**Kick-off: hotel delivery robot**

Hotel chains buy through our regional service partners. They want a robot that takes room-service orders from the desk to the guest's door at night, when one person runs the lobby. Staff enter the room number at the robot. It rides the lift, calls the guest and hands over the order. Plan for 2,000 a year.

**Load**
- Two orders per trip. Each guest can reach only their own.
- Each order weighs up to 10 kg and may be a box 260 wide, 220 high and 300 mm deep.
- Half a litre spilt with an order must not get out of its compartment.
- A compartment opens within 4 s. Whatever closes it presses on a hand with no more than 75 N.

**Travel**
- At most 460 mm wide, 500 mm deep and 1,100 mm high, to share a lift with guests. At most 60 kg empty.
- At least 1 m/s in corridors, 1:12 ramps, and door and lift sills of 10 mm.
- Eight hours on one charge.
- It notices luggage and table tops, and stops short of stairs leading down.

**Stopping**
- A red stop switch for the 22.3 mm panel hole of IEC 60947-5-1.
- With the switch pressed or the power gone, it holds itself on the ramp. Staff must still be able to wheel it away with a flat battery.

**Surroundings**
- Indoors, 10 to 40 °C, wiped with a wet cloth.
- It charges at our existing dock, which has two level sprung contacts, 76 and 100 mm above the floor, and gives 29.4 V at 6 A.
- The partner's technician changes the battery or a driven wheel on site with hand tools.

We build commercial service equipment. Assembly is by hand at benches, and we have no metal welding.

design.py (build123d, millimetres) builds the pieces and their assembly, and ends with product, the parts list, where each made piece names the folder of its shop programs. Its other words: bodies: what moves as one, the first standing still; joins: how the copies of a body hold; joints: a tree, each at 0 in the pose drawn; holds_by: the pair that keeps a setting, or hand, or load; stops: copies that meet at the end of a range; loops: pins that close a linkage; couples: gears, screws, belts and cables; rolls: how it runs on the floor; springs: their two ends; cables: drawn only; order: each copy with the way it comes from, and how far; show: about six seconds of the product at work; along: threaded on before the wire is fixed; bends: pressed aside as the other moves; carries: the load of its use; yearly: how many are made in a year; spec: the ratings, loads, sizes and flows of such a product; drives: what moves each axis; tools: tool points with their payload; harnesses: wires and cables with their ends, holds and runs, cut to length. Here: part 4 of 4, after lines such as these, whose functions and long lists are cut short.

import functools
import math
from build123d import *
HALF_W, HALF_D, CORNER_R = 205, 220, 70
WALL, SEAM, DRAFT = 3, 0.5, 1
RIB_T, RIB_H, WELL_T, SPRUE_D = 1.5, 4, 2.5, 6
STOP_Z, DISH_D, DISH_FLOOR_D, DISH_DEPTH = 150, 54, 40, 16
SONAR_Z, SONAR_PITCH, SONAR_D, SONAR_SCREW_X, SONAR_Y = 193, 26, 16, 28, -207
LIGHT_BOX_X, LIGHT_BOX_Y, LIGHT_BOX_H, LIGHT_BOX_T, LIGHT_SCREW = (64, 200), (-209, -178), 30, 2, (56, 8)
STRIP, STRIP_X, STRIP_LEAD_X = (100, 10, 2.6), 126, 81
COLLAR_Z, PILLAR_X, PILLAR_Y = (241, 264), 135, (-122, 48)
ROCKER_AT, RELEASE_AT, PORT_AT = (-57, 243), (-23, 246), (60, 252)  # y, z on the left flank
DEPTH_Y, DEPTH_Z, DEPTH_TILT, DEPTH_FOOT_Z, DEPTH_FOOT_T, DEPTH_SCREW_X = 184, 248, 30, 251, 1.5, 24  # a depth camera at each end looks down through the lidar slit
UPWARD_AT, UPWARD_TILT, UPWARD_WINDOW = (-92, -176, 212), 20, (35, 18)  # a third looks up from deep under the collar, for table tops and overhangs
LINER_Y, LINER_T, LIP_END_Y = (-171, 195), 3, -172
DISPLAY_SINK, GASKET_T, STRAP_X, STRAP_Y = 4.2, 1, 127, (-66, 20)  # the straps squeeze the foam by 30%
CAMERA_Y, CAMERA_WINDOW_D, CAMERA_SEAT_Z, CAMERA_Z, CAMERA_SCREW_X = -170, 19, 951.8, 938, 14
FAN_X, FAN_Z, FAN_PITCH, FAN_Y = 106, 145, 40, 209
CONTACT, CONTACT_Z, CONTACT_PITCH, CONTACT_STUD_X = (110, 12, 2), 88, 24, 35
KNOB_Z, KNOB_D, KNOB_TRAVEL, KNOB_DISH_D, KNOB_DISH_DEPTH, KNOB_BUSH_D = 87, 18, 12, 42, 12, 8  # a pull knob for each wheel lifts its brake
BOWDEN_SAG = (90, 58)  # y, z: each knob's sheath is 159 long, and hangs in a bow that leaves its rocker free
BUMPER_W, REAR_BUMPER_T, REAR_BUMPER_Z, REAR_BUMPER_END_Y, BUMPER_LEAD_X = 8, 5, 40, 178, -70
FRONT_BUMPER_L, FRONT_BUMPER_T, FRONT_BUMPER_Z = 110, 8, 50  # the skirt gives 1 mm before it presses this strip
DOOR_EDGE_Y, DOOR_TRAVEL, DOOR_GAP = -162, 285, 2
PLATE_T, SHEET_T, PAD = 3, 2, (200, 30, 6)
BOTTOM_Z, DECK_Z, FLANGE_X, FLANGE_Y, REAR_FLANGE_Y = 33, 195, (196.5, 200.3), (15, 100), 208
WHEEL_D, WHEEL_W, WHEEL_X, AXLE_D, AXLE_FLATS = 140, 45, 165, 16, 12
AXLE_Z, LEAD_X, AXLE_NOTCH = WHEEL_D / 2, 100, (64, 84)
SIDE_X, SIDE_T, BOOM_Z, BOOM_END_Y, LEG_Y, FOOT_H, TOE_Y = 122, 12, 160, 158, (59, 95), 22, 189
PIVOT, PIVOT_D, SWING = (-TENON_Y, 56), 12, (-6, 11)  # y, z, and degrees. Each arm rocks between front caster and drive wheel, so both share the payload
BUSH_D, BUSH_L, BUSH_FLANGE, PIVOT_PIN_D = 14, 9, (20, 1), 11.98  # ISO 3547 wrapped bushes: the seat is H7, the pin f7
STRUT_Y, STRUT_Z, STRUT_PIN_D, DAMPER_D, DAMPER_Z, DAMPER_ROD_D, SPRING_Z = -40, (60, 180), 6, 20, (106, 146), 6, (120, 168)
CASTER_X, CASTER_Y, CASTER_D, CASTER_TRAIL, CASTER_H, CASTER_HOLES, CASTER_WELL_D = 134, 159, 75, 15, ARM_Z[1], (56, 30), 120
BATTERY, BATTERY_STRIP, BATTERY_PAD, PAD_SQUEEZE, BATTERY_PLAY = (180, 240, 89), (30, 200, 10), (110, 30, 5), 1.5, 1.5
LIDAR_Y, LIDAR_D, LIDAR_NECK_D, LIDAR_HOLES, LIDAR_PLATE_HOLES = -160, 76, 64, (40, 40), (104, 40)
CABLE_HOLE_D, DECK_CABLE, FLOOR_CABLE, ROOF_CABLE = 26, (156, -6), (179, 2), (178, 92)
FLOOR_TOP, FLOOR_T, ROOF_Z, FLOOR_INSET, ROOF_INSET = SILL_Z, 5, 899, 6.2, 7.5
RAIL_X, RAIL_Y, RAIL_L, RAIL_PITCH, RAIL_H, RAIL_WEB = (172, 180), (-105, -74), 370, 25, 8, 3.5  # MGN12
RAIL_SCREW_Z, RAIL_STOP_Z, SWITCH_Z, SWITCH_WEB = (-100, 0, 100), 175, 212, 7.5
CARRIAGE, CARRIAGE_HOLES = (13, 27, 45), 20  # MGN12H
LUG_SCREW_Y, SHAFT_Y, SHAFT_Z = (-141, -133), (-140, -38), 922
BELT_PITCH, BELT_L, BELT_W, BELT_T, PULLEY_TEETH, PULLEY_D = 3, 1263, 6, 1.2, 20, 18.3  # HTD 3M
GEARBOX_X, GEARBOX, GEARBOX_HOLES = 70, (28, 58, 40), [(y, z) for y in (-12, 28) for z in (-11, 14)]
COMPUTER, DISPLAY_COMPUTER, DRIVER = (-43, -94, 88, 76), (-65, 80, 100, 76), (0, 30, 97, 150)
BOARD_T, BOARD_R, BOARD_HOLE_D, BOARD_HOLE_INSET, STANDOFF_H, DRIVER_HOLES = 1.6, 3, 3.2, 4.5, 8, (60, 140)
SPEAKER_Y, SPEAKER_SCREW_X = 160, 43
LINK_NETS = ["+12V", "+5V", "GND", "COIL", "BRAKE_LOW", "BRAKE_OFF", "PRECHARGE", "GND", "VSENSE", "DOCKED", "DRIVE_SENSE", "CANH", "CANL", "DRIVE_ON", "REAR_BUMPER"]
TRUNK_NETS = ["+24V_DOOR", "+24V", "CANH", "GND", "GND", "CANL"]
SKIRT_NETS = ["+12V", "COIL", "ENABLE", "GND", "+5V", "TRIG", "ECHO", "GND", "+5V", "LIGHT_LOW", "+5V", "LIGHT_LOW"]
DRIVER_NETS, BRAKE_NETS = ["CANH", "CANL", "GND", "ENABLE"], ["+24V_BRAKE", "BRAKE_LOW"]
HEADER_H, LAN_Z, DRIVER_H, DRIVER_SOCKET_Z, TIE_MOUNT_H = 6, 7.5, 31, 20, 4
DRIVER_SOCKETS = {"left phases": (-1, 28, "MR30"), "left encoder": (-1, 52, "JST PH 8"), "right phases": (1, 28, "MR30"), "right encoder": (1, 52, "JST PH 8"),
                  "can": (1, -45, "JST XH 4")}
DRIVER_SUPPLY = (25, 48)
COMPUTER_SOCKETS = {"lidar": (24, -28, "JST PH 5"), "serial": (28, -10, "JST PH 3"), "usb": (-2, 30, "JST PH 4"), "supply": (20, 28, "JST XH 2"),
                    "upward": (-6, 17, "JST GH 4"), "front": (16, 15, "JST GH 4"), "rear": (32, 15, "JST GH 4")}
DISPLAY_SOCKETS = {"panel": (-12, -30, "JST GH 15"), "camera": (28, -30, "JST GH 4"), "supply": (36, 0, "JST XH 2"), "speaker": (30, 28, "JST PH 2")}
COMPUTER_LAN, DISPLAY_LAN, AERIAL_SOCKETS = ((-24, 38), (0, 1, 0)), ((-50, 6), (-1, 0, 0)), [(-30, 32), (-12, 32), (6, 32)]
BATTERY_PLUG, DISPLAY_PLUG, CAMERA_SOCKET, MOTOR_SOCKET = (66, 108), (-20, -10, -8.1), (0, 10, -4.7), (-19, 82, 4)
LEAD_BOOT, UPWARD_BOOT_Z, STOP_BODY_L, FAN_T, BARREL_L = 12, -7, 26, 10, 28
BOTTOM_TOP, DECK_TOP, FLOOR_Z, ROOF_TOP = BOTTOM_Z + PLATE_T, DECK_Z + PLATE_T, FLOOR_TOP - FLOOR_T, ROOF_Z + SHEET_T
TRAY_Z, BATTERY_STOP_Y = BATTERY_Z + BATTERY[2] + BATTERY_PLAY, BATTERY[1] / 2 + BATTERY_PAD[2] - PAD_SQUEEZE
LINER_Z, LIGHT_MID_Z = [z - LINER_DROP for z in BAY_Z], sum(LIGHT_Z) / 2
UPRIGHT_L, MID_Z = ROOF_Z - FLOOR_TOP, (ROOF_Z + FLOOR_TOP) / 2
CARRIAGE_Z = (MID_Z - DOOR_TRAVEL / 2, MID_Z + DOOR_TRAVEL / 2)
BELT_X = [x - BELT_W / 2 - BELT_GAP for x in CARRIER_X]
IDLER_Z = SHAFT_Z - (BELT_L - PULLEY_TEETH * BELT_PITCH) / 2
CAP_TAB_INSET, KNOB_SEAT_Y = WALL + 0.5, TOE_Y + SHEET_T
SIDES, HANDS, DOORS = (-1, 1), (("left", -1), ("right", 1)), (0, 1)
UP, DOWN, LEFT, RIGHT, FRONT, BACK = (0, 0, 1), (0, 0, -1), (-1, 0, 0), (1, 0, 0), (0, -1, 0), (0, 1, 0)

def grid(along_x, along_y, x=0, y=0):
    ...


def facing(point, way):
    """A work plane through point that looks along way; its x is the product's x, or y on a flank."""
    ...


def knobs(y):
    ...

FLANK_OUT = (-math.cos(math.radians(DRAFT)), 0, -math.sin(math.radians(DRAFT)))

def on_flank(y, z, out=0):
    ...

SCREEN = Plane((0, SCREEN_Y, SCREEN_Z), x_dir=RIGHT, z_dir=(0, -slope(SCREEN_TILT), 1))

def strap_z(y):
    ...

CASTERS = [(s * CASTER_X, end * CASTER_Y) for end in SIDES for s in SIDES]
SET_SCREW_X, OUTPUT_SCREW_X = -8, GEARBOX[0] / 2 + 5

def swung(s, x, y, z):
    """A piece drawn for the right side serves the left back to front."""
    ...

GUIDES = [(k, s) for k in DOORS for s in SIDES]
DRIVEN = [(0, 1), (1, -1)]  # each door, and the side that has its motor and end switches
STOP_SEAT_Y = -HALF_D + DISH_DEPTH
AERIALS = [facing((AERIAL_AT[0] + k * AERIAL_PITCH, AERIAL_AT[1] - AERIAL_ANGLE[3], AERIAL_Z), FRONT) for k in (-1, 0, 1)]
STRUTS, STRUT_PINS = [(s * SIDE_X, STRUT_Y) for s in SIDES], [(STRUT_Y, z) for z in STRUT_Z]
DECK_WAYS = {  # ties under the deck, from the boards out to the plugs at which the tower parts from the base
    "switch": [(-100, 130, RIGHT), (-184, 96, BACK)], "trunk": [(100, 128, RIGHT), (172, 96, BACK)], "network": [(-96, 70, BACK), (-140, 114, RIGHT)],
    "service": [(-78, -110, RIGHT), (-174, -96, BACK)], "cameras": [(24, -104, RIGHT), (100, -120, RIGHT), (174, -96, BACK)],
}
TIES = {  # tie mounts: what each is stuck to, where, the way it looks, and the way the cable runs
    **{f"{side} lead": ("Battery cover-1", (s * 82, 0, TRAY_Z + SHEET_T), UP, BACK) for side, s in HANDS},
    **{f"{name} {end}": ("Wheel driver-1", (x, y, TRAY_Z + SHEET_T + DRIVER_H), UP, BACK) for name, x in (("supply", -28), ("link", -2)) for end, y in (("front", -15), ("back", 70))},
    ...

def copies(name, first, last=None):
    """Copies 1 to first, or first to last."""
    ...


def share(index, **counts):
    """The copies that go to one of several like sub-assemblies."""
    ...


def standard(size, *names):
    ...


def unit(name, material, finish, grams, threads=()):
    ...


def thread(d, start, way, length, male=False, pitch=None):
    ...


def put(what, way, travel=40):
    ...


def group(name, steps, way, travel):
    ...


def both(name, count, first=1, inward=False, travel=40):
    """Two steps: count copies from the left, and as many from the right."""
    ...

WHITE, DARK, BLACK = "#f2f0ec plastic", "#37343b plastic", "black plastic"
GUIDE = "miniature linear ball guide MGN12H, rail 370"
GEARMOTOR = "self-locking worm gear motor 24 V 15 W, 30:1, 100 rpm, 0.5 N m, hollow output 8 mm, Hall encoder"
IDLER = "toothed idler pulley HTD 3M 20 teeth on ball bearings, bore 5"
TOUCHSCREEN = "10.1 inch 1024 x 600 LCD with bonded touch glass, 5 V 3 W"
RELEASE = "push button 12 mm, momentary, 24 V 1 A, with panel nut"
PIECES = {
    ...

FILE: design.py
    "Release button nut": unit(RELEASE, "stainless steel", "stainless steel", 1, [thread(12, (0, 0, 0), UP, 2, pitch=0.75)]),
    "Main switch": unit("snap-in rocker switch 19 x 13, 30 V DC 10 A", "plastic", "light grey plastic", 5),
    "Service port": unit("snap-in USB-A panel socket with lead", "plastic", "light grey plastic", 8),
    "Light strip": unit("self-adhesive blue LED strip 5 V 1.5 W, with lead", "plastic", "#6cc8ff plastic", 3),
    "Fan": unit("fan 50 x 10, 12 V 1 W", "plastic", BLACK, 18),
    "Door rail": unit(GUIDE, "steel", "steel", 240),
    "Door carriage": unit(GUIDE, "steel", "steel", 54, [thread(3, (CARRIAGE[0], y, z), LEFT, 4) for y, z in grid(CARRIAGE_HOLES, CARRIAGE_HOLES)]),
    "Door buffer": unit("screw-on rubber buffer 20 x 4.4 with steel washer", "rubber", "black rubber", 2),
    "Brush strip": {**unit("self-adhesive brush strip, 11 mm nylon bristles", "PA6", BLACK, 9), "flexible": True},
    "End switch": unit("inductive proximity sensor 12 x 12 x 28, NPN, 12 V 10 mA, with lead", "plastic", BLACK, 10),
    "Door belt": unit("timing belt HTD 1263-3M-6", "rubber", "black rubber", 19),
    "Door pulley": unit("timing pulley HTD 3M 20 teeth, bore 8", "aluminium", "aluminium", 9, [thread(4, (SET_SCREW_X, 0, 8), DOWN, 4)]),
    "Idler wheel": unit(IDLER, "aluminium", "aluminium", 7),
    "Idler hub": unit(IDLER, "steel", "steel", 3),
    "Door motor": unit(GEARMOTOR, "steel", "zinc steel", 310, [thread(4, (-GEARBOX[0] / 2, y, z), RIGHT, 8) for y, z in GEARBOX_HOLES]),
    "Door motor output": unit(GEARMOTOR, "steel", "steel", 25, [thread(4, (OUTPUT_SCREW_X, 0, 8), DOWN, 4)]),
    "Display": unit(TOUCHSCREEN, "steel", "#14202e paint", 220),
    "Display panel": unit(TOUCHSCREEN, "glass", "#17b9f2 paint", 35),
    "Touch glass": unit(TOUCHSCREEN, "glass", "clear", 135),
    "Camera": unit("USB camera module 5 V 1 W with M12 lens", "FR4", BLACK, 12),
    "Speaker": unit("boxed loudspeaker 4 ohm 5 W with lead", "plastic", BLACK, 60),
    "Aerial": unit("self-adhesive film aerial with U.FL lead", "plastic", BLACK, 1),
    **{f"{name} grommet": unit(f"rubber grommet for a {CABLE_HOLE_D} hole in {t} mm", "rubber", "black rubber", 2) for name, t in (("Deck", PLATE_T), ("Floor", FLOOR_T), ("Roof", SHEET_T))},
    "Tie mount": unit("self-adhesive cable tie mount 12.5 x 12.5", "PA6", "white plastic", 0.3),
    "Slot nut": unit("slot nut M4 for slot 6", "steel", "zinc steel", 2, [thread(4, (0, 0, -0.4), DOWN, 4.8)]),
    **standard("BEARING 688", "Bearing inner ring", "Bearing outer ring"),
    **standard("DIN6799 6", "Shaft clip"),
    **standard("DIN6799 4", "Strut clip"),
    **standard("FOOT 10x3", "Display pad"),
    **standard("STANDOFF M3x8", "Standoff"),
    **standard("CLINCH M3", "Shelf clinch nut", "Roof clinch nut", "Cap clinch nut", "Carrier clinch nut", "Camera clinch nut"),
    **standard("CLINCH M4", "Deck clinch nut", "Flank clinch nut", "Rear clinch nut", "Motor clinch nut"),
    **standard("CLINCH M5", "Battery stop clinch nut", "Battery cover clinch nut"),
    **standard("STUD M4x10", "Driver stud"),
    **standard("STUD M4x16", "Contact stud"),
    **standard("ISO4032 M4", "Driver nut", "Contact nut", "Terminal nut"),
    **standard("ISO7040 M5", "Idler nut"),
    # All metric screws that go into the chassis, the tower frame and the drives have a locking patch.
    **standard("ISO4026 M4x5", "Pulley set screw", "Output set screw"),
    **standard("ISO4026 M5x6", "Pivot set screw"),
    **standard("ISO4762 M3x8", "Rail screw"),
    **standard("ISO4762 M6x25", "Clamp screw"),
    **standard("ISO7380 M3x5", "Carriage screw"),
    **standard("ISO7380 M3x6", "Board screw", "Lidar screw", "Cap screw", "Door screw"),
    **standard("ISO7380 M3x8", "Front frame screw", "Wall screw", "Speaker screw", "Aerial carrier screw", "Upward camera screw"),
    **standard("ISO7380 M3x12", "End switch screw"),
    **standard("ISO7380 M3x16", "Buffer screw"),
    **standard("ISO7380 M4x6", "Shelf rear screw", "Motor bracket screw"),
    **standard("ISO7380 M4x8", "Lidar plate screw", "Top cover screw", "Shelf front screw", "Idler bracket screw", "Door motor screw", "Front shell screw", "Back shell screw",
               "Knob plate screw"),
    **standard("ISO7380 M4x10", "Bearing block screw"),
    **standard("ISO7380 M5x8", "Battery stop screw", "Battery cover screw"),
    **standard("ISO7380 M5x10", "Caster screw"),
    **standard("ISO7380 M5x16", "Upright screw"),
    **standard("ISO7380 M5x22", "Idler screw"),
    **standard("ISO7380 M6x16", "Side frame screw", "Deck screw"),
    **standard("ISO7380 M6x20", "Caster pad screw"),
    **standard("ISO7380 M8x16", "Post screw"),
    **standard("TAPPING 2.2x6.5", "Camera screw"),
    **standard("TAPPING 2.9x6.5", "Depth camera screw"),
    **standard("TAPPING 2.9x8", "Display strap screw"),
    **standard("TAPPING 2.9x9.5", "Belt grip screw", "Upper liner screw", "Range sensor screw", "Light box screw", "Hatch screw", "Contact block screw"),
    **standard("TAPPING 2.9x13", "Collar screw", "Lower liner screw"),
    **standard("TAPPING 2.9x16", "Fan screw"),
}
DOOR_NAMES, CORNERS = ("lower", "upper"), ("front left", "front right", "rear left", "rear right")
CARRIERS = [f"{DOOR_NAMES[k].title()} carrier-{g % 2 + 1}" for g, (k, _) in enumerate(GUIDES)]
TIE_MOUNTS = dict(zip(TIES, copies("Tie mount", len(TIES))))


# Order of assembly
#
# In service, the battery slides out backward with the robot on its wheels, after the back shell and the two screws of the rear battery stop.
# A hub motor drops out from below after its four clamp screws. With the skirt off, a strut comes out on its two pins with the spring captive,
# the lidar comes out forward, and five plugs and four post screws under the deck's flanks free tower and collar as one. Cap and side walls free the door drives
# and the upper boards. Front shell and cap have service loops, and are plugged while they stand 200 off.
# The deck's leads are tied to it on the bench, and plugged through its window before the top cover goes on. The pack is plugged last, just before the back shell.

def tie_mounts(on):
    ways = {way: None for host, _, way, _ in TIES.values() if host == on}
    return [put([TIE_MOUNTS[name] for name, tie in TIES.items() if tie[0] == on and tie[2] == way], way, 10) for way in ways]


def side_steps(i):
    """One side's running gear. The collar winds the preload into the spring, and the damper holds it."""
    (side, s), (low, high) = HANDS[i], (2 * i + 1, 2 * i + 2)
    out, inward = (s, 0, 0), (-s, 0, 0)
    return group(f"{side} running gear", [
        share(i, Side_frame=1), put(share(i + 2, Caster_pad=1), DOWN, 80), put(share(i + 2, Caster_pad_screw=2), DOWN),
        *group(f"{side} strut", [share(i, Damper_body=1, Damper_rod=1, Damper_buffer=1), put(share(i, Suspension_spring=1), DOWN, 120), put(share(i, Damper_collar=1), DOWN, 80)], DOWN, 160),
        put(f"Strut pin-{high}", out), put(f"Strut clip-{high}", FRONT, 20),
        *group(f"{side} arm", [share(i, Swing_arm=1), *[{"put": [bush], "path": [(-j * BUSH_L, 0, 0), (0, -30, 0)]} for bush, j in zip(share(i, Pivot_bush=2), SIDES)],
                               put(share(i, Caster_pad=1), UP), put(share(i, Caster_pad_screw=2), UP)], DOWN, 90),
        put(share(i, Pivot_pin=1), out), put(share(i, Pivot_set_screw=1), DOWN), put(f"Strut pin-{low}", out), put(f"Strut clip-{low}", FRONT, 20)], UP, 170)


def wheel_steps(i):
    return [put(share(i, Hub_stator=1, Hub_rotor=1, Hub_tyre=1), DOWN, 130), put(share(i, Axle_clamp=1), DOWN), put(share(i, Clamp_screw=4), DOWN, 50),
            *group(f"{HANDS[i][0]} brake knob", [share(i, Knob_plate=1), put(share(i, Knob_barrel=1, Brake_knob=1), BACK), put(share(i, Knob_nut=1), FRONT)], BACK, 60),
            put(share(i, Knob_plate_screw=2), BACK)]


def flank_nuts(i):
    return both("Flank clinch nut", 1, 2 * i + 1, inward=True, travel=10)


def upright_steps(i):
    out = (SIDES[i], 0, 0)
    return group(f"{HANDS[i][0]} guide", [
        share(i, Front_upright=1),
        *[step for g in (i, i + 2) for step in (put(share(g, Door_rail=1, Door_carriage=1), out), put(share(g, Rail_screw=3), out),
                                                put(share(g, Door_buffer=2), out), put(share(g, Buffer_screw=2), out))],
        put(share(1 - i, End_switch=2), out), put(share(1 - i, End_switch_screw=2), out), *tie_mounts(f"Front upright-{i + 1}")], UP, 80)


def shaft_steps(k):
    side = DRIVEN[k][1]
    ends = [step for g, s in zip((2 * k, 2 * k + 1), SIDES) for step in (
        *group(f"shaft bearing {g + 1}", [share(g, Bearing_block=1), put(share(g, Bearing_outer_ring=1, Bearing_inner_ring=1), (s, 0, 0))], (s, 0, 0), 50),
        put(share(g, Shaft_clip=1), FRONT, 20), put(share(g, Door_pulley=1), (s, 0, 0)), put(share(g, Pulley_set_screw=1), UP))]
    return group(f"{DOOR_NAMES[k]} door drive", [
        share(k, Cross_shaft=1),
        *group(f"{DOOR_NAMES[k]} gear motor", [share(k, Motor_bracket=1), put(share(k, Door_motor=1, Door_motor_output=1), (side, 0, 0)),
                                               put(share(k, Door_motor_screw=4), (-side, 0, 0))], (side, 0, 0), 170),
        put(share(k, Output_set_screw=1), UP), *ends], UP, 60)


def belt_steps(g):
    k, s = GUIDES[g]
    out = (s, 0, 0)
    guard = [] if k else [put(share(g, Idler_guard=1), out)]
    return [put(share(g, Idler_hub=1, Idler_wheel=1), out), *guard, put(share(g, Idler_screw=1), out), put(share(g, Idler_nut=1), (-s, 0, 0)),
            put(share(g, Belt_grip=1), out), {"put": share(g, Door_belt=1), "in_place": "wound"},  # the endless belt is slipped over both wheels, then pushed into its grip
            *group(f"carrier {g + 1}", [[CARRIERS[g]], put(share(g, Carrier_clinch_nut=2), (-s, 0, 0), 10)], out, 40),
            put(share(g, Carriage_screw=4), out), put(share(g, Belt_grip_screw=2), out)]


ORDER = [
    {"put": ["Bottom plate-1"]}, *flank_nuts(0), put(copies("Battery stop clinch nut", 4), DOWN, 10),
    put(copies("Battery strip", 2), UP), put("Battery-1", UP, 170),
    *group("front battery stop", [["Battery stop-1"], put("Battery pad-1", BACK), put("Front bumper-1", FRONT)], FRONT, 100),
    *group("rear battery stop", [["Battery stop-2"], put("Battery pad-2", FRONT), put(copies("Rear clinch nut", 2), FRONT, 10)], BACK, 100),
    put(copies("Battery stop screw", 4), UP),
    *group("electronics", [
        ["Battery cover-1"], put(copies("Standoff", 12), DOWN), put(copies("Driver stud", 4), DOWN), put(copies("Battery cover clinch nut", 4), UP, 10),
        put("Wheel driver-1", UP), put(copies("Driver nut", 4), UP),
        put(["Power board-1", "Motion board-1", "Navigation computer-1"], UP), put(copies("Board screw", 12), UP),
        *tie_mounts("Battery cover-1"), *tie_mounts("Wheel driver-1")], UP, 170),
    put(copies("Battery cover screw", 4), DOWN, 20),
    *side_steps(0), *side_steps(1), put(copies("Side frame screw", 4), DOWN, 20),
    *[put(share(i, Caster_plate=1, Caster_fork=1, Caster_wheel=1), DOWN, 100) for i in range(4)], put(copies("Caster screw", 16), DOWN, 12),
    *wheel_steps(0), *wheel_steps(1),
    *group("deck", [
        ["Deck-1"], put(copies("Deck clinch nut", 4) + copies("Camera clinch nut", 2), DOWN, 10), put(copies("Deck clinch nut", 5, 8), UP, 10),
        *flank_nuts(1), put(copies("Rear clinch nut", 3, 4), FRONT, 10),
        put(copies("Tower post", 4), UP), put(copies("Post screw", 4), DOWN), put(copies("Deck grommet", 2), UP), *tie_mounts("Deck-1"),
        put("Upward camera-1", UP), put(copies("Upward camera screw", 2), UP),
        *group("lidar", [["Lidar plate-1"], put("Lidar-1", UP), put(copies("Lidar screw", 4), DOWN)], DOWN, 50), put(copies("Lidar plate screw", 4), DOWN)], UP, 60),
    put(copies("Deck screw", 8), UP),
    put("Top cover-1", UP, 80), put(copies("Top cover screw", 4), UP),
    *group("collar", [["Collar-1"], put(["Main switch-1", "Release button-1", "Service port-1"], FLANK_OUT), put("Release button nut-1", [-v for v in FLANK_OUT], 20),
                      put(copies("Depth camera", 2), UP), put(copies("Depth camera screw", 4), UP)], UP, 60),
    *group("tower", [
        ["Tower floor-1"], put(copies("Floor grommet", 2), UP), put(copies("Rubber strip", 3), UP),
        put(copies("Idler bracket", 4), UP), put(copies("Idler bracket screw", 8), UP),
        *upright_steps(0), *upright_steps(1), put(copies("Rear upright", 2), UP), put(copies("Upright screw", 6), DOWN),
        *tie_mounts("Rear upright-1"), *tie_mounts("Rear upright-2"), put(copies("Slot nut", 2), UP, 330),
        *group("shelf", [["Shelf-1"], put(copies("Shelf clinch nut", 2), BACK), put(copies("Rubber strip", 4, 6), UP)], UP, 340),
        *both("Shelf front screw", 1, inward=True), *both("Shelf rear screw", 1, inward=True),
        *group("roof", [
            ["Roof plate-1"], put(copies("Roof clinch nut", 14) + copies("Motor clinch nut", 4), DOWN), put(copies("Standoff", 13, 20), DOWN),
            *both("Cap clinch nut", 1, inward=True), put(copies("Cap clinch nut", 3, 4), FRONT), put(copies("Roof grommet", 2), UP), *tie_mounts("Roof plate-1"),
            *shaft_steps(0), *shaft_steps(1), put(copies("Bearing block screw", 8), DOWN), put(copies("Motor bracket screw", 4), UP),
            *group("aerials", [["Aerial carrier-1"], put(copies("Aerial", 3), FRONT, 20)], UP, 60), put(copies("Aerial carrier screw", 2), UP),
            put(["Door board-1", "Display computer-1", "Speaker-1"], UP), put(copies("Board screw", 13, 20), UP), put(copies("Speaker screw", 2), UP)], UP, 60),
        put(copies("Upright screw", 7, 12), UP),
        *[step for g in range(4) for step in belt_steps(g)]], UP, 60),
    put(copies("Post screw", 5, 8), UP), put(copies("Collar screw", 6), UP),
    *[step for k in DOORS for step in group(f"{DOOR_NAMES[k]} bay", [share(k, Bay_liner=1), put(share(k, Bay_sill=1), FRONT),
                                                                                    {"put": share(k, Absorbent_mat=1), "path": [(0, 0, 20), (0, -400, 0)]}], FRONT, 440)],
    put(copies("Lower liner screw", 2) + copies("Upper liner screw", 2), BACK),
    put("Front frame-1", FRONT, 80), put(copies("Front frame screw", 2), FRONT), put(copies("Wall screw", 2), UP),
    put("Lower door-1", FRONT, 100), *both("Door screw", 2),
    put("Upper door-1", FRONT, 100), *both("Door screw", 2, 5),
    *[{"group": f"{side} wall", "steps": [{"put": [f"Side wall {side}-1"]}, put(share(i, Brush_strip=1, Wall_stiffener=1), (-s, 0, 0), 80), put(share(i, Wall_pin=1), DOWN)]}
      for i, (side, s) in enumerate(HANDS)],
    *[{"put": [name], "path": [(0, 0, 5), Vector(way) * 80]} for name, way in (("Back wall-1", BACK), ("@left wall", LEFT), ("@right wall", RIGHT))],
    put(copies("Wall screw", 3, 10), UP),
    *group("cap", [
        ["Cap-1"], put("Sound membrane-1", DOWN, 70), put("Camera window-1", UP), put("Camera-1", DOWN, 60), put(copies("Camera screw", 2), DOWN),
        put("Display gasket-1", DOWN, 70), put(["Display-1", "Display panel-1", "Touch glass-1"], DOWN, 70),
        *[step for i in (0, 1) for step in group(f"strap {i + 1}", [share(i, Display_strap=1), put(share(i, Display_pad=2), UP)], DOWN, 70)],
        put(copies("Display strap screw", 4), DOWN)], UP, 70),
    *both("Cap screw", 1), put(copies("Cap screw", 3, 4), BACK),
    *group("front skirt", [
        ["Base front shell-1"], put(["Light lens left-1", "Light lens right-1"], BACK, 260), *tie_mounts("Base front shell-1"),
        *[step for i, (side, _) in enumerate(HANDS) for step in group(f"{side} light", [share(i, Light_box=1), put(share(i, Light_strip=1), FRONT)], BACK, 260)],
        put(copies("Light box screw", 4), BACK),
        put("Stop button-1", FRONT, 60), put("Stop button nut-1", BACK), put("Range sensor-1", BACK), put(copies("Range sensor screw", 2), BACK)], FRONT, 270),
    *both("Front shell screw", 2),
    *group("back skirt", [
        ["Base back shell-1"],
        *group("contacts", [
            ["Contact block-1"],
            *[step for i in (1, 2) for step in group(f"contact {i}", [[f"Charging contact-{i}"], put([f"Contact stud-{i}", f"Contact stud-{i + 2}"], BACK)], BACK, 30)],
            put(copies("Contact nut", 4), FRONT), put(copies("Terminal nut", 2), FRONT)], FRONT, 200),
        put(copies("Contact block screw", 2), FRONT), put("Rear bumper-1", BACK, 60), put("Fan-1", FRONT), put(copies("Fan screw", 4), FRONT)], BACK, 200),
    put(copies("Back shell screw", 4), BACK), put("Service hatch-1", BACK), put(copies("Hatch screw", 2), BACK),
]


# Wiring
#
# Rail         Source                                             Load
# +24V_BAT     7S pack, 19.6 to 29.4 V, fuse 20 A                 all below; charged at 6 A through two diodes and a fuse of 8 A
# +24V_WHEEL   stop relay, fuse 15 A                              wheel driver, 10 A
# +24V_DOOR    stop relay, fuse 3 A                               two bridges on the door board, limited to 0.5 A each
# +24V_BRAKE   ahead of the main switch, fuse 1 A                 the two wheel brakes while they are lifted, 0.45 A
# +24V         main switch, fuse 4 A                              the three converters, 1.4 A
# +12V, base   power board, 3 A, fuse 2 A                         navigation computer (which feeds lidar and depth cameras), fan, relay coils, 1.5 A
# +5V          power board, 3 A, fuse 2 A                         motion board, range sensor, lights, 0.7 A
# +12V, cap    door board, 3 A, fuse 2 A                          display computer (which feeds display, camera and speaker), end switches, 1.1 A
#
# Hub motors and their encoders: wheel driver, and their brakes: power board, by "Hub motor". Door motors and their encoders: door board, by "Door motor".
# End switches: door board. Range sensor, lights and stop button: motion board, by "Front skirt". Fan: power board.
# Depth cameras: navigation computer. Two see the floor from 190 to 1070 ahead of the skirt and behind it; a drop, a low obstacle or no return stops the robot.
# The third sees a table top from 700 ahead to 2900, and the robot's full height from 1000; the map keeps what it has seen.
# Bumpers: motion board, the rear one by way of power board and "Link"; a touch or a broken lead stops the robot.
# One contact of the stop button feeds the relays' coils and the brakes' gate, the other the wheel driver's enable input: with no timer or program between,
# the button cuts wheels and doors, and the springs apply the brakes. The release button lifts the brakes while it is held, also with the robot switched off.
# With no power at all, the two knobs in the back shell lift them by cable and stay out; the controller tries the brakes before it drives, and won't go while one is lifted.
# The drives' capacitors are charged through 10 ohm before the stop relay closes. DRIVE_SENSE shows a welded contact, and the brakes then stay on.
# CAN runs from the wheel driver through motion board, "Link", power board and both trunks to the door board.

def plug(on, by, point, out, row=RIGHT, **more):
    return {"on": on, "by": by, "at": point, "out": out, "row": row, **more}


def header(board, ref, **more):
    return {"board": f"{board} board-1", "ref": ref, **more}


def driver_plug(name):
    s, y, by = DRIVER_SOCKETS[name]
    return plug("Wheel driver-1", by, (s * DRIVER[2] / 2, DRIVER[1] + y, TRAY_Z + SHEET_T + DRIVER_SOCKET_Z), (s, 0, 0), BACK)


def computer_plug(which, name, **more):
    board, z, sockets, (lan, way) = {"Navigation": (COMPUTER, TRAY_Z, COMPUTER_SOCKETS, COMPUTER_LAN), "Display": (DISPLAY_COMPUTER, ROOF_Z, DISPLAY_SOCKETS, DISPLAY_LAN)}[which]
    on, top = f"{which} computer-1", Vector(*board[:2], z + STANDOFF_H + BOARD_T)
    if name == "network":
        return plug(on, "RJ45", top + (*lan, LAN_Z), way, facing(top, way).x_dir, **more)
    x, y, by = sockets[name]
    return plug(on, by, top + (x, y, HEADER_H), UP, **more)


def ties(d, *names):
    """Ties round a bundle d across, on these mounts."""
    return {name: {"tie": TIE_MOUNTS[name], "at": Vector(TIES[name][1]) + Vector(TIES[name][2]) * (TIE_MOUNT_H + d / 2 + 0.2), "along": TIES[name][3]} for name in names}


def tape(on, point, along):
    return {"by": "tape", "on": on, "at": point, "along": along}


def strap_tape(k, x, d):
    return tape(f"Display strap-{k + 1}", (x, STRAP_Y[k], strap_z(STRAP_Y[k]) - SHEET_T - d / 2 - 0.1), BACK)


def colour(net, k):
    return "black" if net == "GND" else "red" if net[0] == "+" or net == "BAT" else ("white", "yellow", "green", "blue", "orange", "brown", "grey", "violet")[k % 8]


def wires(nets, size, amps=0.05, a="a", b="b", first=1):
    """Pin to pin, from pin first at end a, and from pin 1 at end b."""
    return [[net, f"{a}.{first + k}", f"{b}.{k + 1}", f"{size} {colour(net, k)}", amps] for k, net in enumerate(nets)]


def cable(kind, d, nets=(), amps=0.05, a="a", b="b", first=1):
    """Pin to pin, from pin 1 at end a, and from pin first at end b."""
    cores = [[net, str(k + 1), str(first + k), colour(net, k), amps] for k, net in enumerate(nets)]
    return {"kind": kind, "d": d, "from": a, "to": b, **({"cores": cores} if cores else {"amps": amps})}


def with_bus(nets, size, amps):
    """Pin to pin, with CAN on a twisted pair."""
    pair = [[net, str(k + 1), str(k + 1), "yellow" if net == "CANH" else "green", 0.05] for k, net in enumerate(nets) if net.startswith("CAN")]
    return {"wires": [w for w in wires(nets, size, amps) if not w[0].startswith("CAN")], "cables": [{"kind": "2x0.22 twisted pair", "d": 2.4, "from": "a", "to": "b", "cores": pair}]}


def harness(name, after, a, b, run, holds=None, cover=None, **conductors):
    """A harness with two ends."""
    via = ["a", *run, "b"]
    return {"name": name, "after": after, "ends": {"a": a, "b": b}, "holds": holds or {}, "runs": [{"via": via, "cover": cover} if cover else via], **conductors}


def row_of(name, count, length):
    return [item for k in range(count) for item in (length, f"{name} {k}")][1:]


def hub_harness(i):
    side, s = HANDS[i]
    phases, signals = ["U", "V", "W"], ["+5V", "GND", "A", "B", "HALL_U", "HALL_V", "HALL_W", "NTC"]
    tie = ties(7.5, f"{side} lead")
    lead = cable("3x1.0 + 10x0.14 flex motor cable", 7.5, phases + signals + BRAKE_NETS, a="motor", b="strip")
    for core in lead["cores"]:
        core[3:] = [core[3] + " 1.0 mm2", 7] if core[0] in phases else [core[3] + " 0.14 mm2", 0.25 if core[0] in BRAKE_NETS else 0.05]
    return {"name": f"Hub motor {side}", "after": f"Clamp screw-{4 * i + 4}", "holds": tie, "cables": [lead],
            "ends": {"motor": plug(f"Hub stator-{i + 1}", "lead", (s * LEAD_X, -LEAD_BOOT, AXLE_Z), FRONT), "phases": driver_plug(f"{side} phases"), "encoder": driver_plug(f"{side} encoder"),
                     "brake": header("Power", f"J{9 + i}", keyed="both are wired alike"), "strip": {"by": "strip", "at": tie[f"{side} lead"]["at"] + (0, 22, 0), "along": BACK}},
            "runs": [["motor", 205, (s * LEAD_X, -50, 74), (s * 101, -78, 106), (s * 106, -48, 138), f"{side} lead", 22, "strip"],
                     ["strip", 50, "phases"], ["strip", 80, "encoder"], ["strip", 125, "brake"]],
            "wires": (wires(phases, "1.0 mm2 flex", 7, "strip", "phases") + wires(signals, "0.14 mm2", 0.05, "strip", "encoder", 4)
                      + wires(BRAKE_NETS, "0.14 mm2", 0.25, "strip", "brake", 12))}


def skirt_harness():
    """Stop button, range sensor and lights meet at a tie on the shell, and go on as one service loop to one plug."""
    tab_y = STOP_SEAT_Y + STOP_BODY_L
    pins = [(f"{end}.{k + 1}", size, amps) for end, count, size, amps in (("stop", 4, "AWG22", 0.15), ("range", 4, "AWG26", 0.05), ("left", 2, "AWG24", 0.3), ("right", 2, "AWG24", 0.3))
            for k in range(count)]
    return {"name": "Front skirt", "after": "Range sensor screw-2", "holds": ties(6.5, "skirt"),
            "ends": {"stop": plug("Stop button-1", "spade 2.8", (0, tab_y, STOP_Z), BACK, pins={str(k): (x, tab_y, z) for k, (x, z) in enumerate(grid(9, 9, 0, STOP_Z), 1)}),
                     "range": plug("Range sensor-1", "JST PH 4", (0, SONAR_Y + BOARD_T + HEADER_H, SONAR_Z - 6), BACK),
                     **{side: plug(f"Light strip-{i + 1}", "lead", (s * STRIP_LEAD_X, LIGHT_BOX_Y[1] - LIGHT_BOX_T, LIGHT_MID_Z), BACK, UP) for i, (side, s) in enumerate(HANDS)},
                     "board": header("Motion", "J4", after="@front skirt", fitted_in_place=True)},
            "runs": [["stop", 105, (0, -155, 130), (0, -200, 118), "skirt"], ["range", 125, (-20, -182, 165), (-15, -195, 125), "skirt"],
                     *[[side, 135, (s * 62, -168, 150), (s * 10, -203, 115), "skirt"] for side, s in HANDS],
                     {"via": ["skirt", 300, (-12, -195, 66), (-48, -172, 55), (-22, -142, 50), (35, -155, 55), (50, -185, 95), (48, -180, 135), "board"], "cover": "braid"}],
            "wires": [[net, pin, f"board.{k + 1}", f"{size} {colour(net, k)}", amps] for k, (net, (pin, size, amps)) in enumerate(zip(SKIRT_NETS, pins))]}


def end_switch_harness(k):
    s = DRIVEN[k][1]
    side, x = HANDS[s > 0][0], s * (RAIL_X[k] + 6)
    upright, through = [f"{side} upright {j}" for j in range(5)], (s * ROOF_CABLE[0], ROOF_CABLE[1] - 5, ROOF_Z)
    onward = ["roof 0", 135, "roof 1", 75, "board"] if k else ["roof 2", 70, "board"]
    levels = (("BOTTOM", -1), ("TOP", 1))
    return {"name": f"End switches {DOOR_NAMES[k]}", "after": "Upright screw-12",
            "ends": {"board": header("Door", f"J{k + 4}", keyed="by length and label"),
                     **{name: plug(f"End switch-{2 * k + j + 1}", "lead", (x, RAIL_Y[k], MID_Z + end * (SWITCH_Z + 8)), (0, 0, end)) for j, (name, end) in enumerate(levels)}},
            "holds": {**ties(2.8, *upright[:-1]), **ties(5.6, upright[-1], f"{side} ceiling", *onward[:-1:2])},
            "runs": [["BOTTOM", (108, 88)[k], (s * 184, -68, 338), (s * 182, -55, 344), *row_of(f"{side} upright", 5, 121)], ["TOP", (95, 70)[k], (s * 182, -64, 828), upright[-1]],
                     [upright[-1], 100, (s * 173, -30, 888), f"{side} ceiling", 150, through, (s * 168, 115, 920), *onward]],
            "cables": [cable("3x0.14 sensor cable", 2.8, ["+12V", f"{name}{k + 1}", "GND"][::end], a=name, b="board", first=3 * j + 1) for j, (name, end) in enumerate(levels)]}


def under_deck(s, dx=0, dy=0):
    """Down through the deck's grommet."""
    return [(s * DECK_CABLE[0] + dx, DECK_CABLE[1] + dy, DECK_Z)]


def pillar_way(s, dx=0, dy=0):
    """Up through the deck's grommet, the hollow pillar and the floor's grommet."""
    return [*under_deck(s, dx, dy), (s * FLOOR_CABLE[0], FLOOR_CABLE[1], FLOOR_Z), (s * 180, 60, 310)]


def tower_plug(name, mate, of_base=False):
    """One half of an inline pair; the tower's half looks toward the deck's grommet."""
    by, point = TOWER_PLUGS[name]
    return {"by": by, "at": point, "out": BACK if (point[1] > 0) == of_base else FRONT, "row": RIGHT, "mates": mate}


def deck_ties(d, name):
    return ties(d, *[f"{name} deck {k}" for k in range(len(DECK_WAYS[name]))])


def usb(end, first, amps=0.2):
    """From that end to an inline plug, from its pin first on."""
    return cable("USB cable 4x0.08", 3.2, [f"USB{first}_{net}" for net in ("5V", "DM", "DP", "GND")], amps, end, "plug", first)


def terminal(z):
    return plug(f"Contact stud-{1 + (z > CONTACT_Z)}", "ring M4", (-CONTACT_STUD_X, HALF_D - WELL_T - 3.2, z), RIGHT, FRONT)


ON_TRAY, ON_ROOF, IN_BACK, IN_CAP = TIE_MOUNTS["link back"], "Speaker screw-2", "Fan screw-4", "Display strap screw-4"
ON_DECK, THROUGH_WINDOW, ANY_USB = "Lidar plate screw-4", {"after": "Deck screw-8"}, {"keyed": "any camera works in any of these sockets"}
SWITCH_NETS, RELEASE_NETS = ["+24V", "+24V_KEY"], ["BRAKE_LOW", "GND"]
TOWER_PLUGS = {"switch": ("Micro-Fit 2x1", (-184, 58, 187)), "network": ("RJ45", (-164, 62, 184)), "service": ("Micro-Fit 2x3", (-174, -58, 186)),
               "trunk": ("Micro-Fit 2x3", (172, 58, 186)), "cameras": ("Micro-Fit 2x4", (174, -58, 186))}  # no two on a flank are alike
POST_TIES = {side: [f"{side} post {k}" for k in range(5)] for side, _ in HANDS}
HARNESSES = [
    harness("Driver supply", ON_TRAY, header("Power", "J2"), plug("Wheel driver-1", "XT60", (DRIVER_SUPPLY[0], DRIVER[1] + DRIVER_SUPPLY[1], TRAY_Z + SHEET_T + DRIVER_H), UP, LEFT),
            [62], wires=wires(["GND", "+24V_WHEEL"], "AWG14 silicone", 10)),
    harness("Link", ON_TRAY, header("Power", "J7"), header("Motion", "J1"), [60, "link back", 87, "link front", 85], ties(6.4, "link back", "link front"), **with_bus(LINK_NETS, "AWG24", 0.7)),
    harness("Computer supply", ON_TRAY, header("Power", "J5"), computer_plug("Navigation", "supply"), [60, "supply back", 87, "supply front", 65],
            ties(3.2, "supply back", "supply front"), wires=wires(["+12V", "GND"], "AWG22", 1.3)),
    harness("Driver bus", ON_TRAY, header("Motion", "J2"), driver_plug("can"), [70], cover="twisted", wires=wires(DRIVER_NETS, "AWG26")),
    harness("Serial", ON_TRAY, header("Motion", "J3"), computer_plug("Navigation", "serial", keyed="it works either way round"), [50], wires=wires(["TX>RX", "RX>TX", "GND"], "AWG26")),
    harness("Battery", "Battery cover screw-4", plug("Battery-1", "XT60", (BATTERY_PLUG[0], BATTERY[1] / 2, BATTERY_PLUG[1]), BACK, after="Front shell screw-4"), header("Power", "J1"),
            [100, (72, 160, 114), (102, 168, 132)], wires=wires(["GND", "BAT"], "AWG12 silicone", 12)),  # all stays dead until its plug goes into the pack
    harness("Front bumper", "Battery cover screw-4", plug("Front bumper-1", "lead", (FRONT_BUMPER_L / 2, -REAR_FLANGE_Y - FRONT_BUMPER_T / 2, FRONT_BUMPER_Z), RIGHT, UP),
            header("Motion", "J6"), [110, (68, -200, 52), "tape", 125, (62, -146, 135)], {"tape": tape("Battery stop-1", (56, -BATTERY_STOP_Y - SHEET_T - 1.6, 75), UP)}, "sleeve",
            wires=wires(["FRONT_BUMPER", "GND"], "AWG26")),
    hub_harness(0), hub_harness(1),
    harness("Lidar", "Deck screw-8", plug("Lidar-1", "JST PH 5", (0, LIDAR_Y, DECK_Z), DOWN), computer_plug("Navigation", "lidar", keyed="it works either way round"),
            [68], wires=wires(["+5V", "GND", "TX>RX", "RX>TX", "SPIN"], "AWG26", 0.4)),
    harness("Upward camera", "Deck screw-8", plug("Upward camera-1", "lead", Vector(UPWARD_AT) + (0, LEAD_BOOT, UPWARD_BOOT_Z), BACK), computer_plug("Navigation", "upward", **ANY_USB),
            [52, "tape", 90, (-55, -85, 196)], {"tape": tape("Deck-1", (-68, -122, DECK_TOP + 1.5), (0.4, 1, 0))}, cables=[cable("USB cable", 2.8, amps=0.2)]),
    harness("Base switch", ON_DECK, header("Power", "J4", **THROUGH_WINDOW), tower_plug("switch", "Main switch.b", True),
            [130, (-15, 172, 182), (-55, 142, 182), "switch deck 0", 110, (-160, 130, 187), "switch deck 1", 30.5], deck_ties(3.6, "switch"), wires=wires(SWITCH_NETS, "AWG20", 1.4)),
    harness("Main switch", "@collar", plug("Main switch-1", "spade 4.8", on_flank(*ROCKER_AT, -11), RIGHT, UP, pitch=7), tower_plug("switch", "Base switch.b"),
            [65, "tape", 120, *under_deck(-1, -6)], {"tape": tape("Collar-1", (-PILLAR_X - WALL - 2.4, -28, 234), BACK)}, wires=wires(SWITCH_NETS, "AWG20", 1.4)),
    {"name": "Base service", "after": ON_DECK, "holds": deck_ties(5, "service"),
     "ends": {"plug": tower_plug("service", "Service panel.plug", True), "board": header("Motion", "J5", **THROUGH_WINDOW), "computer": computer_plug("Navigation", "usb", **THROUGH_WINDOW)},
     "runs": [["plug", 30.5, "service deck 1", 120, (-145, -125, 187), "service deck 0", 80, "computer"], ["service deck 0", 130, (0, -85, 178), "board"]],
     "wires": wires(RELEASE_NETS, "AWG26", 0.5, "board", "plug"), "cables": [usb("computer", 3, 0.5)]},
    {"name": "Service panel", "after": "@collar", "holds": {"tape": tape("Collar-1", (-PILLAR_X - WALL - 2.4, 30, 238), (0, -1, -0.4))},
     "ends": {"button": plug("Release button-1", "solder", on_flank(*RELEASE_AT, -16), RIGHT, BACK, pitch=4),
              "port": plug("Service port-1", "lead", on_flank(*PORT_AT, -18), RIGHT, BACK), "plug": tower_plug("service", "Base service.plug")},
     "runs": [["button", 120, *under_deck(-1, -2, -6), "plug"], ["port", 64, "tape", 115, *under_deck(-1, 4, -4), "plug"]],
     "wires": wires(RELEASE_NETS, "AWG26", 0.5, "button", "plug"), "cables": [usb("port", 3, 0.5)]},
    {"name": "Base cameras", "after": ON_DECK, "holds": deck_ties(5.4, "cameras"),
     "ends": {"plug": tower_plug("cameras", "Depth cameras.plug", True), **{end: computer_plug("Navigation", end, **ANY_USB, **THROUGH_WINDOW) for end in ("front", "rear")}},
     "runs": [["plug", 30.5, "cameras deck 2", 95, (145, -125, 187), "cameras deck 1", 85, "cameras deck 0", 80, "front"], ["cameras deck 0", 65, "rear"]],
     "cables": [usb("front", 1), usb("rear", 5)]},

    {"name": "Depth cameras", "after": "@collar",
     "holds": {name: tape("Collar-1", (x, y, COLLAR_Z[0] + WALL + 1.7), (1, lean, 0))
               for name, x, y, lean in (("front 0", 55, -105, 0.6), ("front 1", 122, -62, 0.8), ("rear 0", 40, 120, -1), ("rear 1", 118, 36, -1.4))},
     "ends": {"plug": tower_plug("cameras", "Base cameras.plug"),
              **{name: plug(f"Depth camera-{k}", "lead", (0, end * (DEPTH_Y - LEAD_BOOT), DEPTH_Z), (0, -end, 0)) for name, k, end in (("front", 1, -1), ("rear", 2, 1))}},
     "runs": [["front", 100, (8, -145, 255), "front 0", 85, (90, -84, 255), "front 1", 145, *under_deck(1, 0, -6), "plug"],
              ["rear", 75, (8, 150, 255), "rear 0", 125, (70, 90, 255), (90, 70, 255), "rear 1", 145, (140, 6, 250), (150, -5, 228), *under_deck(1, -5, -3), "plug"]],
     "cables": [usb("front", 1), usb("rear", 5)]},
    *[harness(f"Door motor {DOOR_NAMES[k]}", ON_ROOF, plug(f"Door motor-{k + 1}", "JST XH 6", (swung(s, GEARBOX_X, SHAFT_Y[k], SHAFT_Z) * Pos(MOTOR_SOCKET)).position, (-s, 0, 0), UP),
              header("Door", f"J{k + 2}", keyed="by length and label"), [first, *row_of(f"{DOOR_NAMES[k]} motor", 2, 31), last], ties(4.2, *[f"{DOOR_NAMES[k]} motor {j}" for j in (0, 1)]),
              wires=wires([f"MOTOR{k + 1}_A", f"MOTOR{k + 1}_B", "+3V3", "GND", f"HALL{k + 1}_A", f"HALL{k + 1}_B"], "AWG24", 0.5))
      for (k, s), (first, last) in zip(DRIVEN, ((60, 100), (125, 85)))],
    harness("Display supply", ON_ROOF, header("Door", "J6"), computer_plug("Display", "supply"), [80], wires=wires(["+12V", "GND"], "AWG22", 1)),
    harness("Speaker", ON_ROOF, plug("Speaker-1", "lead", (-25, SPEAKER_Y - 20, ROOF_TOP + 18), FRONT), computer_plug("Display", "speaker"), [45], wires=wires(["SPK_P", "SPK_N"], "AWG26", 0.7)),
    end_switch_harness(0), end_switch_harness(1),
    harness("Base trunk", ON_DECK, header("Power", "J6", **THROUGH_WINDOW), tower_plug("trunk", "Tower trunk.a", True),
            [120, "trunk deck 0", 95, (150, 126, 187), "trunk deck 1", 30.5], deck_ties(5.4, "trunk"), "braid", **with_bus(TRUNK_NETS, "AWG22", 1)),
    harness("Tower trunk", "Collar screw-6", tower_plug("trunk", "Base trunk.b"), header("Door", "J1"),
            [335, *pillar_way(1, 2, 4), *row_of("right post", 5, 112), 150, (ROOF_CABLE[0], ROOF_CABLE[1] + 4, ROOF_Z)],
            ties(5.4, *POST_TIES["right"]), "braid", **with_bus(TRUNK_NETS, "AWG22", 1)),
    harness("Base network", ON_DECK, computer_plug("Navigation", "network", **THROUGH_WINDOW), tower_plug("network", "Tower network.a", True),
            [120, "network deck 0", 75, "network deck 1", 44], deck_ties(3.6, "network"), cables=[cable("slim Cat6 extension cable", 3.6)]),
    harness("Tower network", "Collar screw-6", tower_plug("network", "Base network.b"), computer_plug("Display", "network"),
            [325, *pillar_way(-1, 2, 4), *row_of("left post", 5, 110.5), 115, (-ROOF_CABLE[0], ROOF_CABLE[1] + 4, ROOF_Z)],
            ties(3.6, *POST_TIES["left"]), cables=[cable("slim Cat6 patch cable", 3.6)]),
    skirt_harness(),
    {"name": "Dock", "after": IN_BACK, "holds": {"fork": {"at": (28, 202, 125), "along": UP}},
     "ends": {"minus": terminal(CONTACT_Z - CONTACT_PITCH / 2), "plus": terminal(CONTACT_Z + CONTACT_PITCH / 2), "board": header("Power", "J3", after="@back skirt")},
     "runs": [["minus", 100, "fork", 70, "board"], ["plus", 90, "fork"]],
     "wires": [["GND", "minus.1", "board.1", "AWG18 silicone black", 6], ["CHARGE", "plus.1", "board.2", "AWG18 silicone red", 6]]},
    harness("Fan", IN_BACK, plug("Fan-1", "lead", (25 - FAN_X, FAN_Y - FAN_T / 2, FAN_Z + 14), RIGHT, UP), header("Power", "J8", after="@back skirt"),
            [85, (-45, 198, 160), (-42, 184, 172)], wires=wires(["+12V", "GND"], "AWG24", 0.1)),
    harness("Rear bumper", IN_BACK, plug("Rear bumper-1", "lead", (BUMPER_LEAD_X, HALF_D, REAR_BUMPER_Z), FRONT), header("Power", "J11", after="@back skirt", fitted_in_place=True),
            [95, (-70, 200, 60), (-68, 199, 95), "tape", 110], {"tape": tape("Base back shell-1", (BUMPER_LEAD_X, HALF_D - WALL - 1.2, 112), UP)}, wires=wires(["REAR_BUMPER", "GND"], "AWG26")),
    harness("Display", IN_CAP, plug("Display-1", "JST GH 15", SCREEN.offset(-DISPLAY_SINK).from_local_coords(DISPLAY_PLUG), SCREEN.y_dir), computer_plug("Display", "panel", after="@cap"),
            [48, (-20, -2, 942), "tape", 260, (-16, 42, 934), (0, 70, 924), (-20, 125, 930), (-80, 120, 938), (-95, 80, 938)], {"tape": strap_tape(1, DISPLAY_PLUG[0], 4.6)}, "sleeve", cables=[cable("LVDS cable, twisted pairs", 4, amps=0.6)]),
    harness("Camera", IN_CAP, plug("Camera-1", "JST GH 4", Vector(0, CAMERA_Y, CAMERA_Z) + CAMERA_SOCKET, BACK), computer_plug("Display", "camera", after="@cap"),
            [95, (0, -100, 930), "front", 88, (0, -23, 938), "back", 260, (6, 42, 934), (50, 60, 932), (45, 115, 942), (-10, 110, 944), (-35, 75, 940)],
            {"front": strap_tape(0, 0, 3.4), "back": strap_tape(1, 0, 3.4)}, "sleeve", cables=[cable("USB cable", 2.8, amps=0.2)]),
    *[harness(f"Aerial {k + 1}", ON_ROOF, plug(f"Aerial-{k + 1}", "lead", plane.offset(1).origin, plane.z_dir, plane.x_dir),
              plug("Display computer-1", "U.FL", (DISPLAY_COMPUTER[0] + x, DISPLAY_COMPUTER[1] + y, ROOF_Z + STANDOFF_H + BOARD_T + 1.2), UP, exit=BACK, keyed="by label"),
              [length], cables=[cable("coax 1.13", 1.13)])
      for k, (plane, (x, y), length) in enumerate(zip(AERIALS, AERIAL_SOCKETS, (95, 105, 145)))],
]

product = {
    "name": "Hotel delivery robot",
    "yearly": 2000,
    "pieces": PIECES,
    "bodies": {
        "chassis": ["Bottom plate-1"],
        **{f"{side} suspension": share(i, Swing_arm=1, Pivot_bush=2, Hub_stator=1, Axle_clamp=1, Clamp_screw=4, Caster_pad=1, Caster_pad_screw=2, Caster_plate=1, Caster_screw=4)
           + share(2 * i, Strut_pin=1, Strut_clip=1) for i, (side, _) in enumerate(HANDS)},
        **{f"{side} strut": share(i, Damper_rod=1, Damper_buffer=1) for i, (side, _) in enumerate(HANDS)},
        **{f"{side} damper": share(i, Damper_body=1, Damper_collar=1) for i, (side, _) in enumerate(HANDS)},
        **{f"{side} wheel": share(i, Hub_rotor=1, Hub_tyre=1) for i, (side, _) in enumerate(HANDS)},
        **{f"{side} brake knob": share(i, Brake_knob=1) for i, (side, _) in enumerate(HANDS)},
        **{f"{corner} swivel": share(i, Caster_fork=1) for i, corner in enumerate(CORNERS)},
        **{f"{corner} caster": share(i, Caster_wheel=1) for i, corner in enumerate(CORNERS)},
        **{f"{name} door": [f"{name.title()} door-1", *copies(f"{name.title()} carrier", 2),
                            *share(k, Door_carriage=2, Carriage_screw=8, Belt_grip=2, Belt_grip_screw=4, Carrier_clinch_nut=4, Door_screw=4)]
           for k, name in enumerate(DOOR_NAMES)},
        **{f"{name} shaft": share(k, Cross_shaft=1, Bearing_inner_ring=2, Shaft_clip=2, Door_pulley=2, Pulley_set_screw=2, Door_motor_output=1, Output_set_screw=1)
           for k, name in enumerate(DOOR_NAMES)},
        **{f"idler {g + 1}": share(g, Idler_wheel=1) for g in range(4)},
    },
    "joins": [
        *[[bush, f"Swing arm-{i + 1}", "press"] for i in (0, 1) for bush in share(i, Pivot_bush=2)],
        *[[f"Wall pin-{k}", f"Wall stiffener-{k}", "press"] for k in (1, 2)],
        *[[c, "Battery cover-1", "press"] for c in copies("Standoff", 12) + copies("Driver stud", 4) + copies("Battery cover clinch nut", 4)],
        *[[c, "Roof plate-1", "press"] for c in copies("Standoff", 13, 20) + copies("Roof clinch nut", 14) + copies("Cap clinch nut", 4) + copies("Motor clinch nut", 4)],
        *[[c, "Bottom plate-1", "press"] for c in copies("Flank clinch nut", 2) + copies("Battery stop clinch nut", 4)],
        *[[c, "Battery stop-2", "press"] for c in copies("Rear clinch nut", 2)],
        *[[c, "Deck-1", "press"] for c in copies("Deck clinch nut", 8) + share(1, Flank_clinch_nut=2, Rear_clinch_nut=2)],
        *[[c, carrier, "press"] for g, carrier in enumerate(CARRIERS) for c in share(g, Carrier_clinch_nut=2)],
        *[[c, "Shelf-1", "press"] for c in copies("Shelf clinch nut", 2)],
        *[[f"Contact stud-{k + 1}", f"Charging contact-{k % 2 + 1}", "press"] for k in range(4)],
        *[[f"Bearing outer ring-{k}", f"Bearing block-{k}", "press"] for k in range(1, 5)],  # an N7 transition fit; shoulder and shaft clip keep the bearing in
        *[[c, host, "glue"] for i, host in enumerate(("Tower floor-1", "Shelf-1")) for c in share(i, Rubber_strip=3)],
        *[[c, "Bottom plate-1", "glue"] for c in copies("Battery strip", 2)],
        *[[f"Light lens {side}-1", "Base front shell-1", "glue"] for side, _ in HANDS],
        *[[f"{name}-{k}", f"{host}-{k}", "glue"] for name, host in (("Light strip", "Light box"), ("Battery pad", "Battery stop"), ("Bay sill", "Bay liner"), ("Absorbent mat", "Bay liner")) for k in (1, 2)],
        *[[c, "Cap-1", "glue"] for c in ("Camera window-1", "Display gasket-1", "Sound membrane-1")],
        ["Front bumper-1", "Battery stop-1", "glue"], ["Rear bumper-1", "Base back shell-1", "glue"],
        *[[c, "Aerial carrier-1", "glue"] for c in copies("Aerial", 3)],
        *[[foot, f"Display strap-{i + 1}", "glue"] for i in (0, 1) for foot in share(i, Display_pad=2)],
        *[[TIE_MOUNTS[name], tie[0], "glue"] for name, tie in TIES.items()],
        *[[c, f"Side wall {side}-1", "glue"] for i, (side, _) in enumerate(HANDS) for c in share(i, Brush_strip=1, Wall_stiffener=1)],
        *[["Touch glass-1", c, "glue"] for c in ("Display gasket-1", "Display panel-1")],
        ["Main switch-1", "Collar-1", "snap"], ["Service port-1", "Collar-1", "snap"],
    ],
    "joints": [
        *[joint for side, s in HANDS for joint in (
            {"name": f"{side} suspension", "type": "hinge", "on": "chassis", "moves": f"{side} suspension", "at": [s * SIDE_X, *PIVOT], "axis": RIGHT, "range": SWING,
             "holds_by": "load"},  # the floor moves it against its spring
            {"name": f"{side} strut", "type": "hinge", "on": "chassis", "moves": f"{side} strut", "at": [s * SIDE_X, *STRUT_PINS[1]], "axis": RIGHT},
            {"name": f"{side} damper", "type": "slide", "on": f"{side} strut", "moves": f"{side} damper", "at": [s * SIDE_X, STRUT_Y, DAMPER_Z[1]], "axis": UP},
            {"name": f"{side} wheel", "type": "hinge", "on": f"{side} suspension", "moves": f"{side} wheel", "at": [s * WHEEL_X, 0, AXLE_Z], "axis": RIGHT})],
        *[{"name": f"{side} brake knob", "type": "slide", "on": "chassis", "moves": f"{side} brake knob", "at": knobs(KNOB_SEAT_Y)[i], "axis": BACK, "range": [0, KNOB_TRAVEL],
           "holds_by": share(i, Knob_barrel=1, Brake_knob=1)} for i, (side, _) in enumerate(HANDS)],
        *[joint for corner, (x, y), carrier in zip(CORNERS, CASTERS, ("left suspension", "right suspension", "chassis", "chassis")) for joint in (
            {"name": f"{corner} swivel", "type": "hinge", "on": carrier, "moves": f"{corner} swivel", "at": [x, y, CASTER_H - 11], "axis": UP},
            {"name": f"{corner} caster", "type": "hinge", "on": f"{corner} swivel", "moves": f"{corner} caster", "at": [x, y + CASTER_TRAIL, CASTER_D / 2], "axis": RIGHT})],
        *[joint for k, name in enumerate(DOOR_NAMES) for joint in (
            {"name": f"{name} door", "type": "slide", "on": "chassis", "moves": f"{name} door", "at": [RAIL_X[k] + RAIL_H / 2, RAIL_Y[k], CARRIAGE_Z[k]], "axis": UP,
             "range": [-k * DOOR_TRAVEL, (1 - k) * DOOR_TRAVEL]},
            {"name": f"{name} shaft", "type": "hinge", "on": "chassis", "moves": f"{name} shaft", "at": [0, SHAFT_Y[k], SHAFT_Z], "axis": RIGHT})],
        *[{"name": f"idler {g + 1}", "type": "hinge", "on": "chassis", "moves": f"idler {g + 1}", "at": [s * BELT_X[k], SHAFT_Y[k], IDLER_Z], "axis": RIGHT} for g, (k, s) in enumerate(GUIDES)],
    ],
    "loops": [{"between": [f"{side} damper", f"{side} suspension"], "at": [s * SIDE_X, *STRUT_PINS[0]], "axis": RIGHT} for side, s in HANDS],
    "stops": [
        *[{"joint": f"{side} suspension", "at": swing, "between": [f"Damper body-{i + 1}", f"{other}-{i + 1}"]}
          for i, (side, _) in enumerate(HANDS) for swing, other in zip(SWING, ("Damper rod", "Damper buffer"))],
        *[{"joint": f"{side} brake knob", "at": end, "between": share(i, Knob_barrel=1, Brake_knob=1)} for i, (side, _) in enumerate(HANDS) for end in (0, KNOB_TRAVEL)],
        *[{"joint": f"{name} door", "at": (end - k) * DOOR_TRAVEL, "between": [f"Door carriage-{2 * k + 1}", f"Door buffer-{4 * k + end + 1}"]}
          for k, name in enumerate(DOOR_NAMES) for end in (0, 1)],
    ],
    "couples": [
        *[{"follows": f"{name} shaft", "drive": f"{name} door", "ratio": (1 - 2 * k) * 360 / (PULLEY_TEETH * BELT_PITCH),
           "between": share(2 * k, Door_pulley=1, Belt_grip=1)}  # the shaft drives the door, through the belt whose straight run the grip holds
          for k, name in enumerate(DOOR_NAMES)],
        *[{"follows": f"idler {g + 1}", "drive": f"{DOOR_NAMES[k]} shaft", "between": share(g, Idler_wheel=1, Door_pulley=1), "belt": f"Door belt-{g + 1}"} for g, (k, _) in enumerate(GUIDES)],
    ],
    "bends": [[c, "Upper door-1"] for c in copies("Brush strip", 2)],
    "springs": [{"copy": f"Suspension spring-{i + 1}", "from": [f"{side} strut", [*STRUTS[i], SPRING_Z[1]]], "to": [f"{side} damper", [*STRUTS[i], SPRING_Z[0]]]}
                for i, (side, _) in enumerate(HANDS)],
    "cables": [{"d": 4, "finish": BLACK, "through": [[f"{side} suspension", [s * LEAD_X, LEAD_BOOT, AXLE_Z], BACK], ["chassis", [s * LEAD_X, *BOWDEN_SAG], BACK],
                                                     ["chassis", knobs(KNOB_SEAT_Y - BARREL_L)[i], BACK]]}
               for i, (side, s) in enumerate(HANDS)],  # the Bowden cables of the brakes' hand release
    "rolls": {"along": FRONT, "wheels": [*[[f"{side} wheel", f"Hub tyre-{i + 1}"] for i, (side, _) in enumerate(HANDS)],
                                         *[[f"{corner} caster", f"Caster wheel-{i + 1}"] for i, corner in enumerate(CORNERS)]]},
    "drives": [
        *[{"joint": f"{side} wheel", "by": share(i, Hub_stator=1, Hub_rotor=1), "rated": 5, "peak": 9, "speed": 984, "brake": True}
          for i, (side, _) in enumerate(HANDS)],  # 1.2 m/s, and 0.3 where the inertial sensor finds a ramp; the peak is the driver's 15 A
        *[{"joint": f"{name} door", "by": share(k, Door_motor=1, Door_motor_output=1), "rated": 36, "peak": 36, "speed": 100, "brake": True}  # the current limit spares fingers; the worm holds the door
          for k, name in enumerate(DOOR_NAMES)],
    ],
    "tools": [{"on": f"Bay liner-{k + 1}", "at": [0, 0, z + LINER_T], "payload_kg": 10} for k, z in enumerate(LINER_Z)],
    "carries": [{"on": [c], "newtons": 100} for c in copies("Bay liner", 2)],
    "harnesses": HARNESSES,
    "order": ORDER,
    "show": [
        {"move": {"roll": 700}, "seconds": 1.5},
        {"light": True, "seconds": 0.3},
        {"move": {"upper door": -DOOR_TRAVEL}, "seconds": 3},
        {"move": {"upper door": 0}, "seconds": 3},
        {"move": {"lower door": DOOR_TRAVEL}, "seconds": 3},
        {"move": {"lower door": 0}, "seconds": 3},
        {"move": {"roll": 0}, "seconds": 1.5},
    ],
    "spec": {"size": [2 * HALF_W, 2 * HALF_D + REAR_BUMPER_T, 963], "grams": 57000, "volts": 25.2, "watts": 75, "run_hours": 8},  # the mass is an estimate; watts are the mean over a shift
}
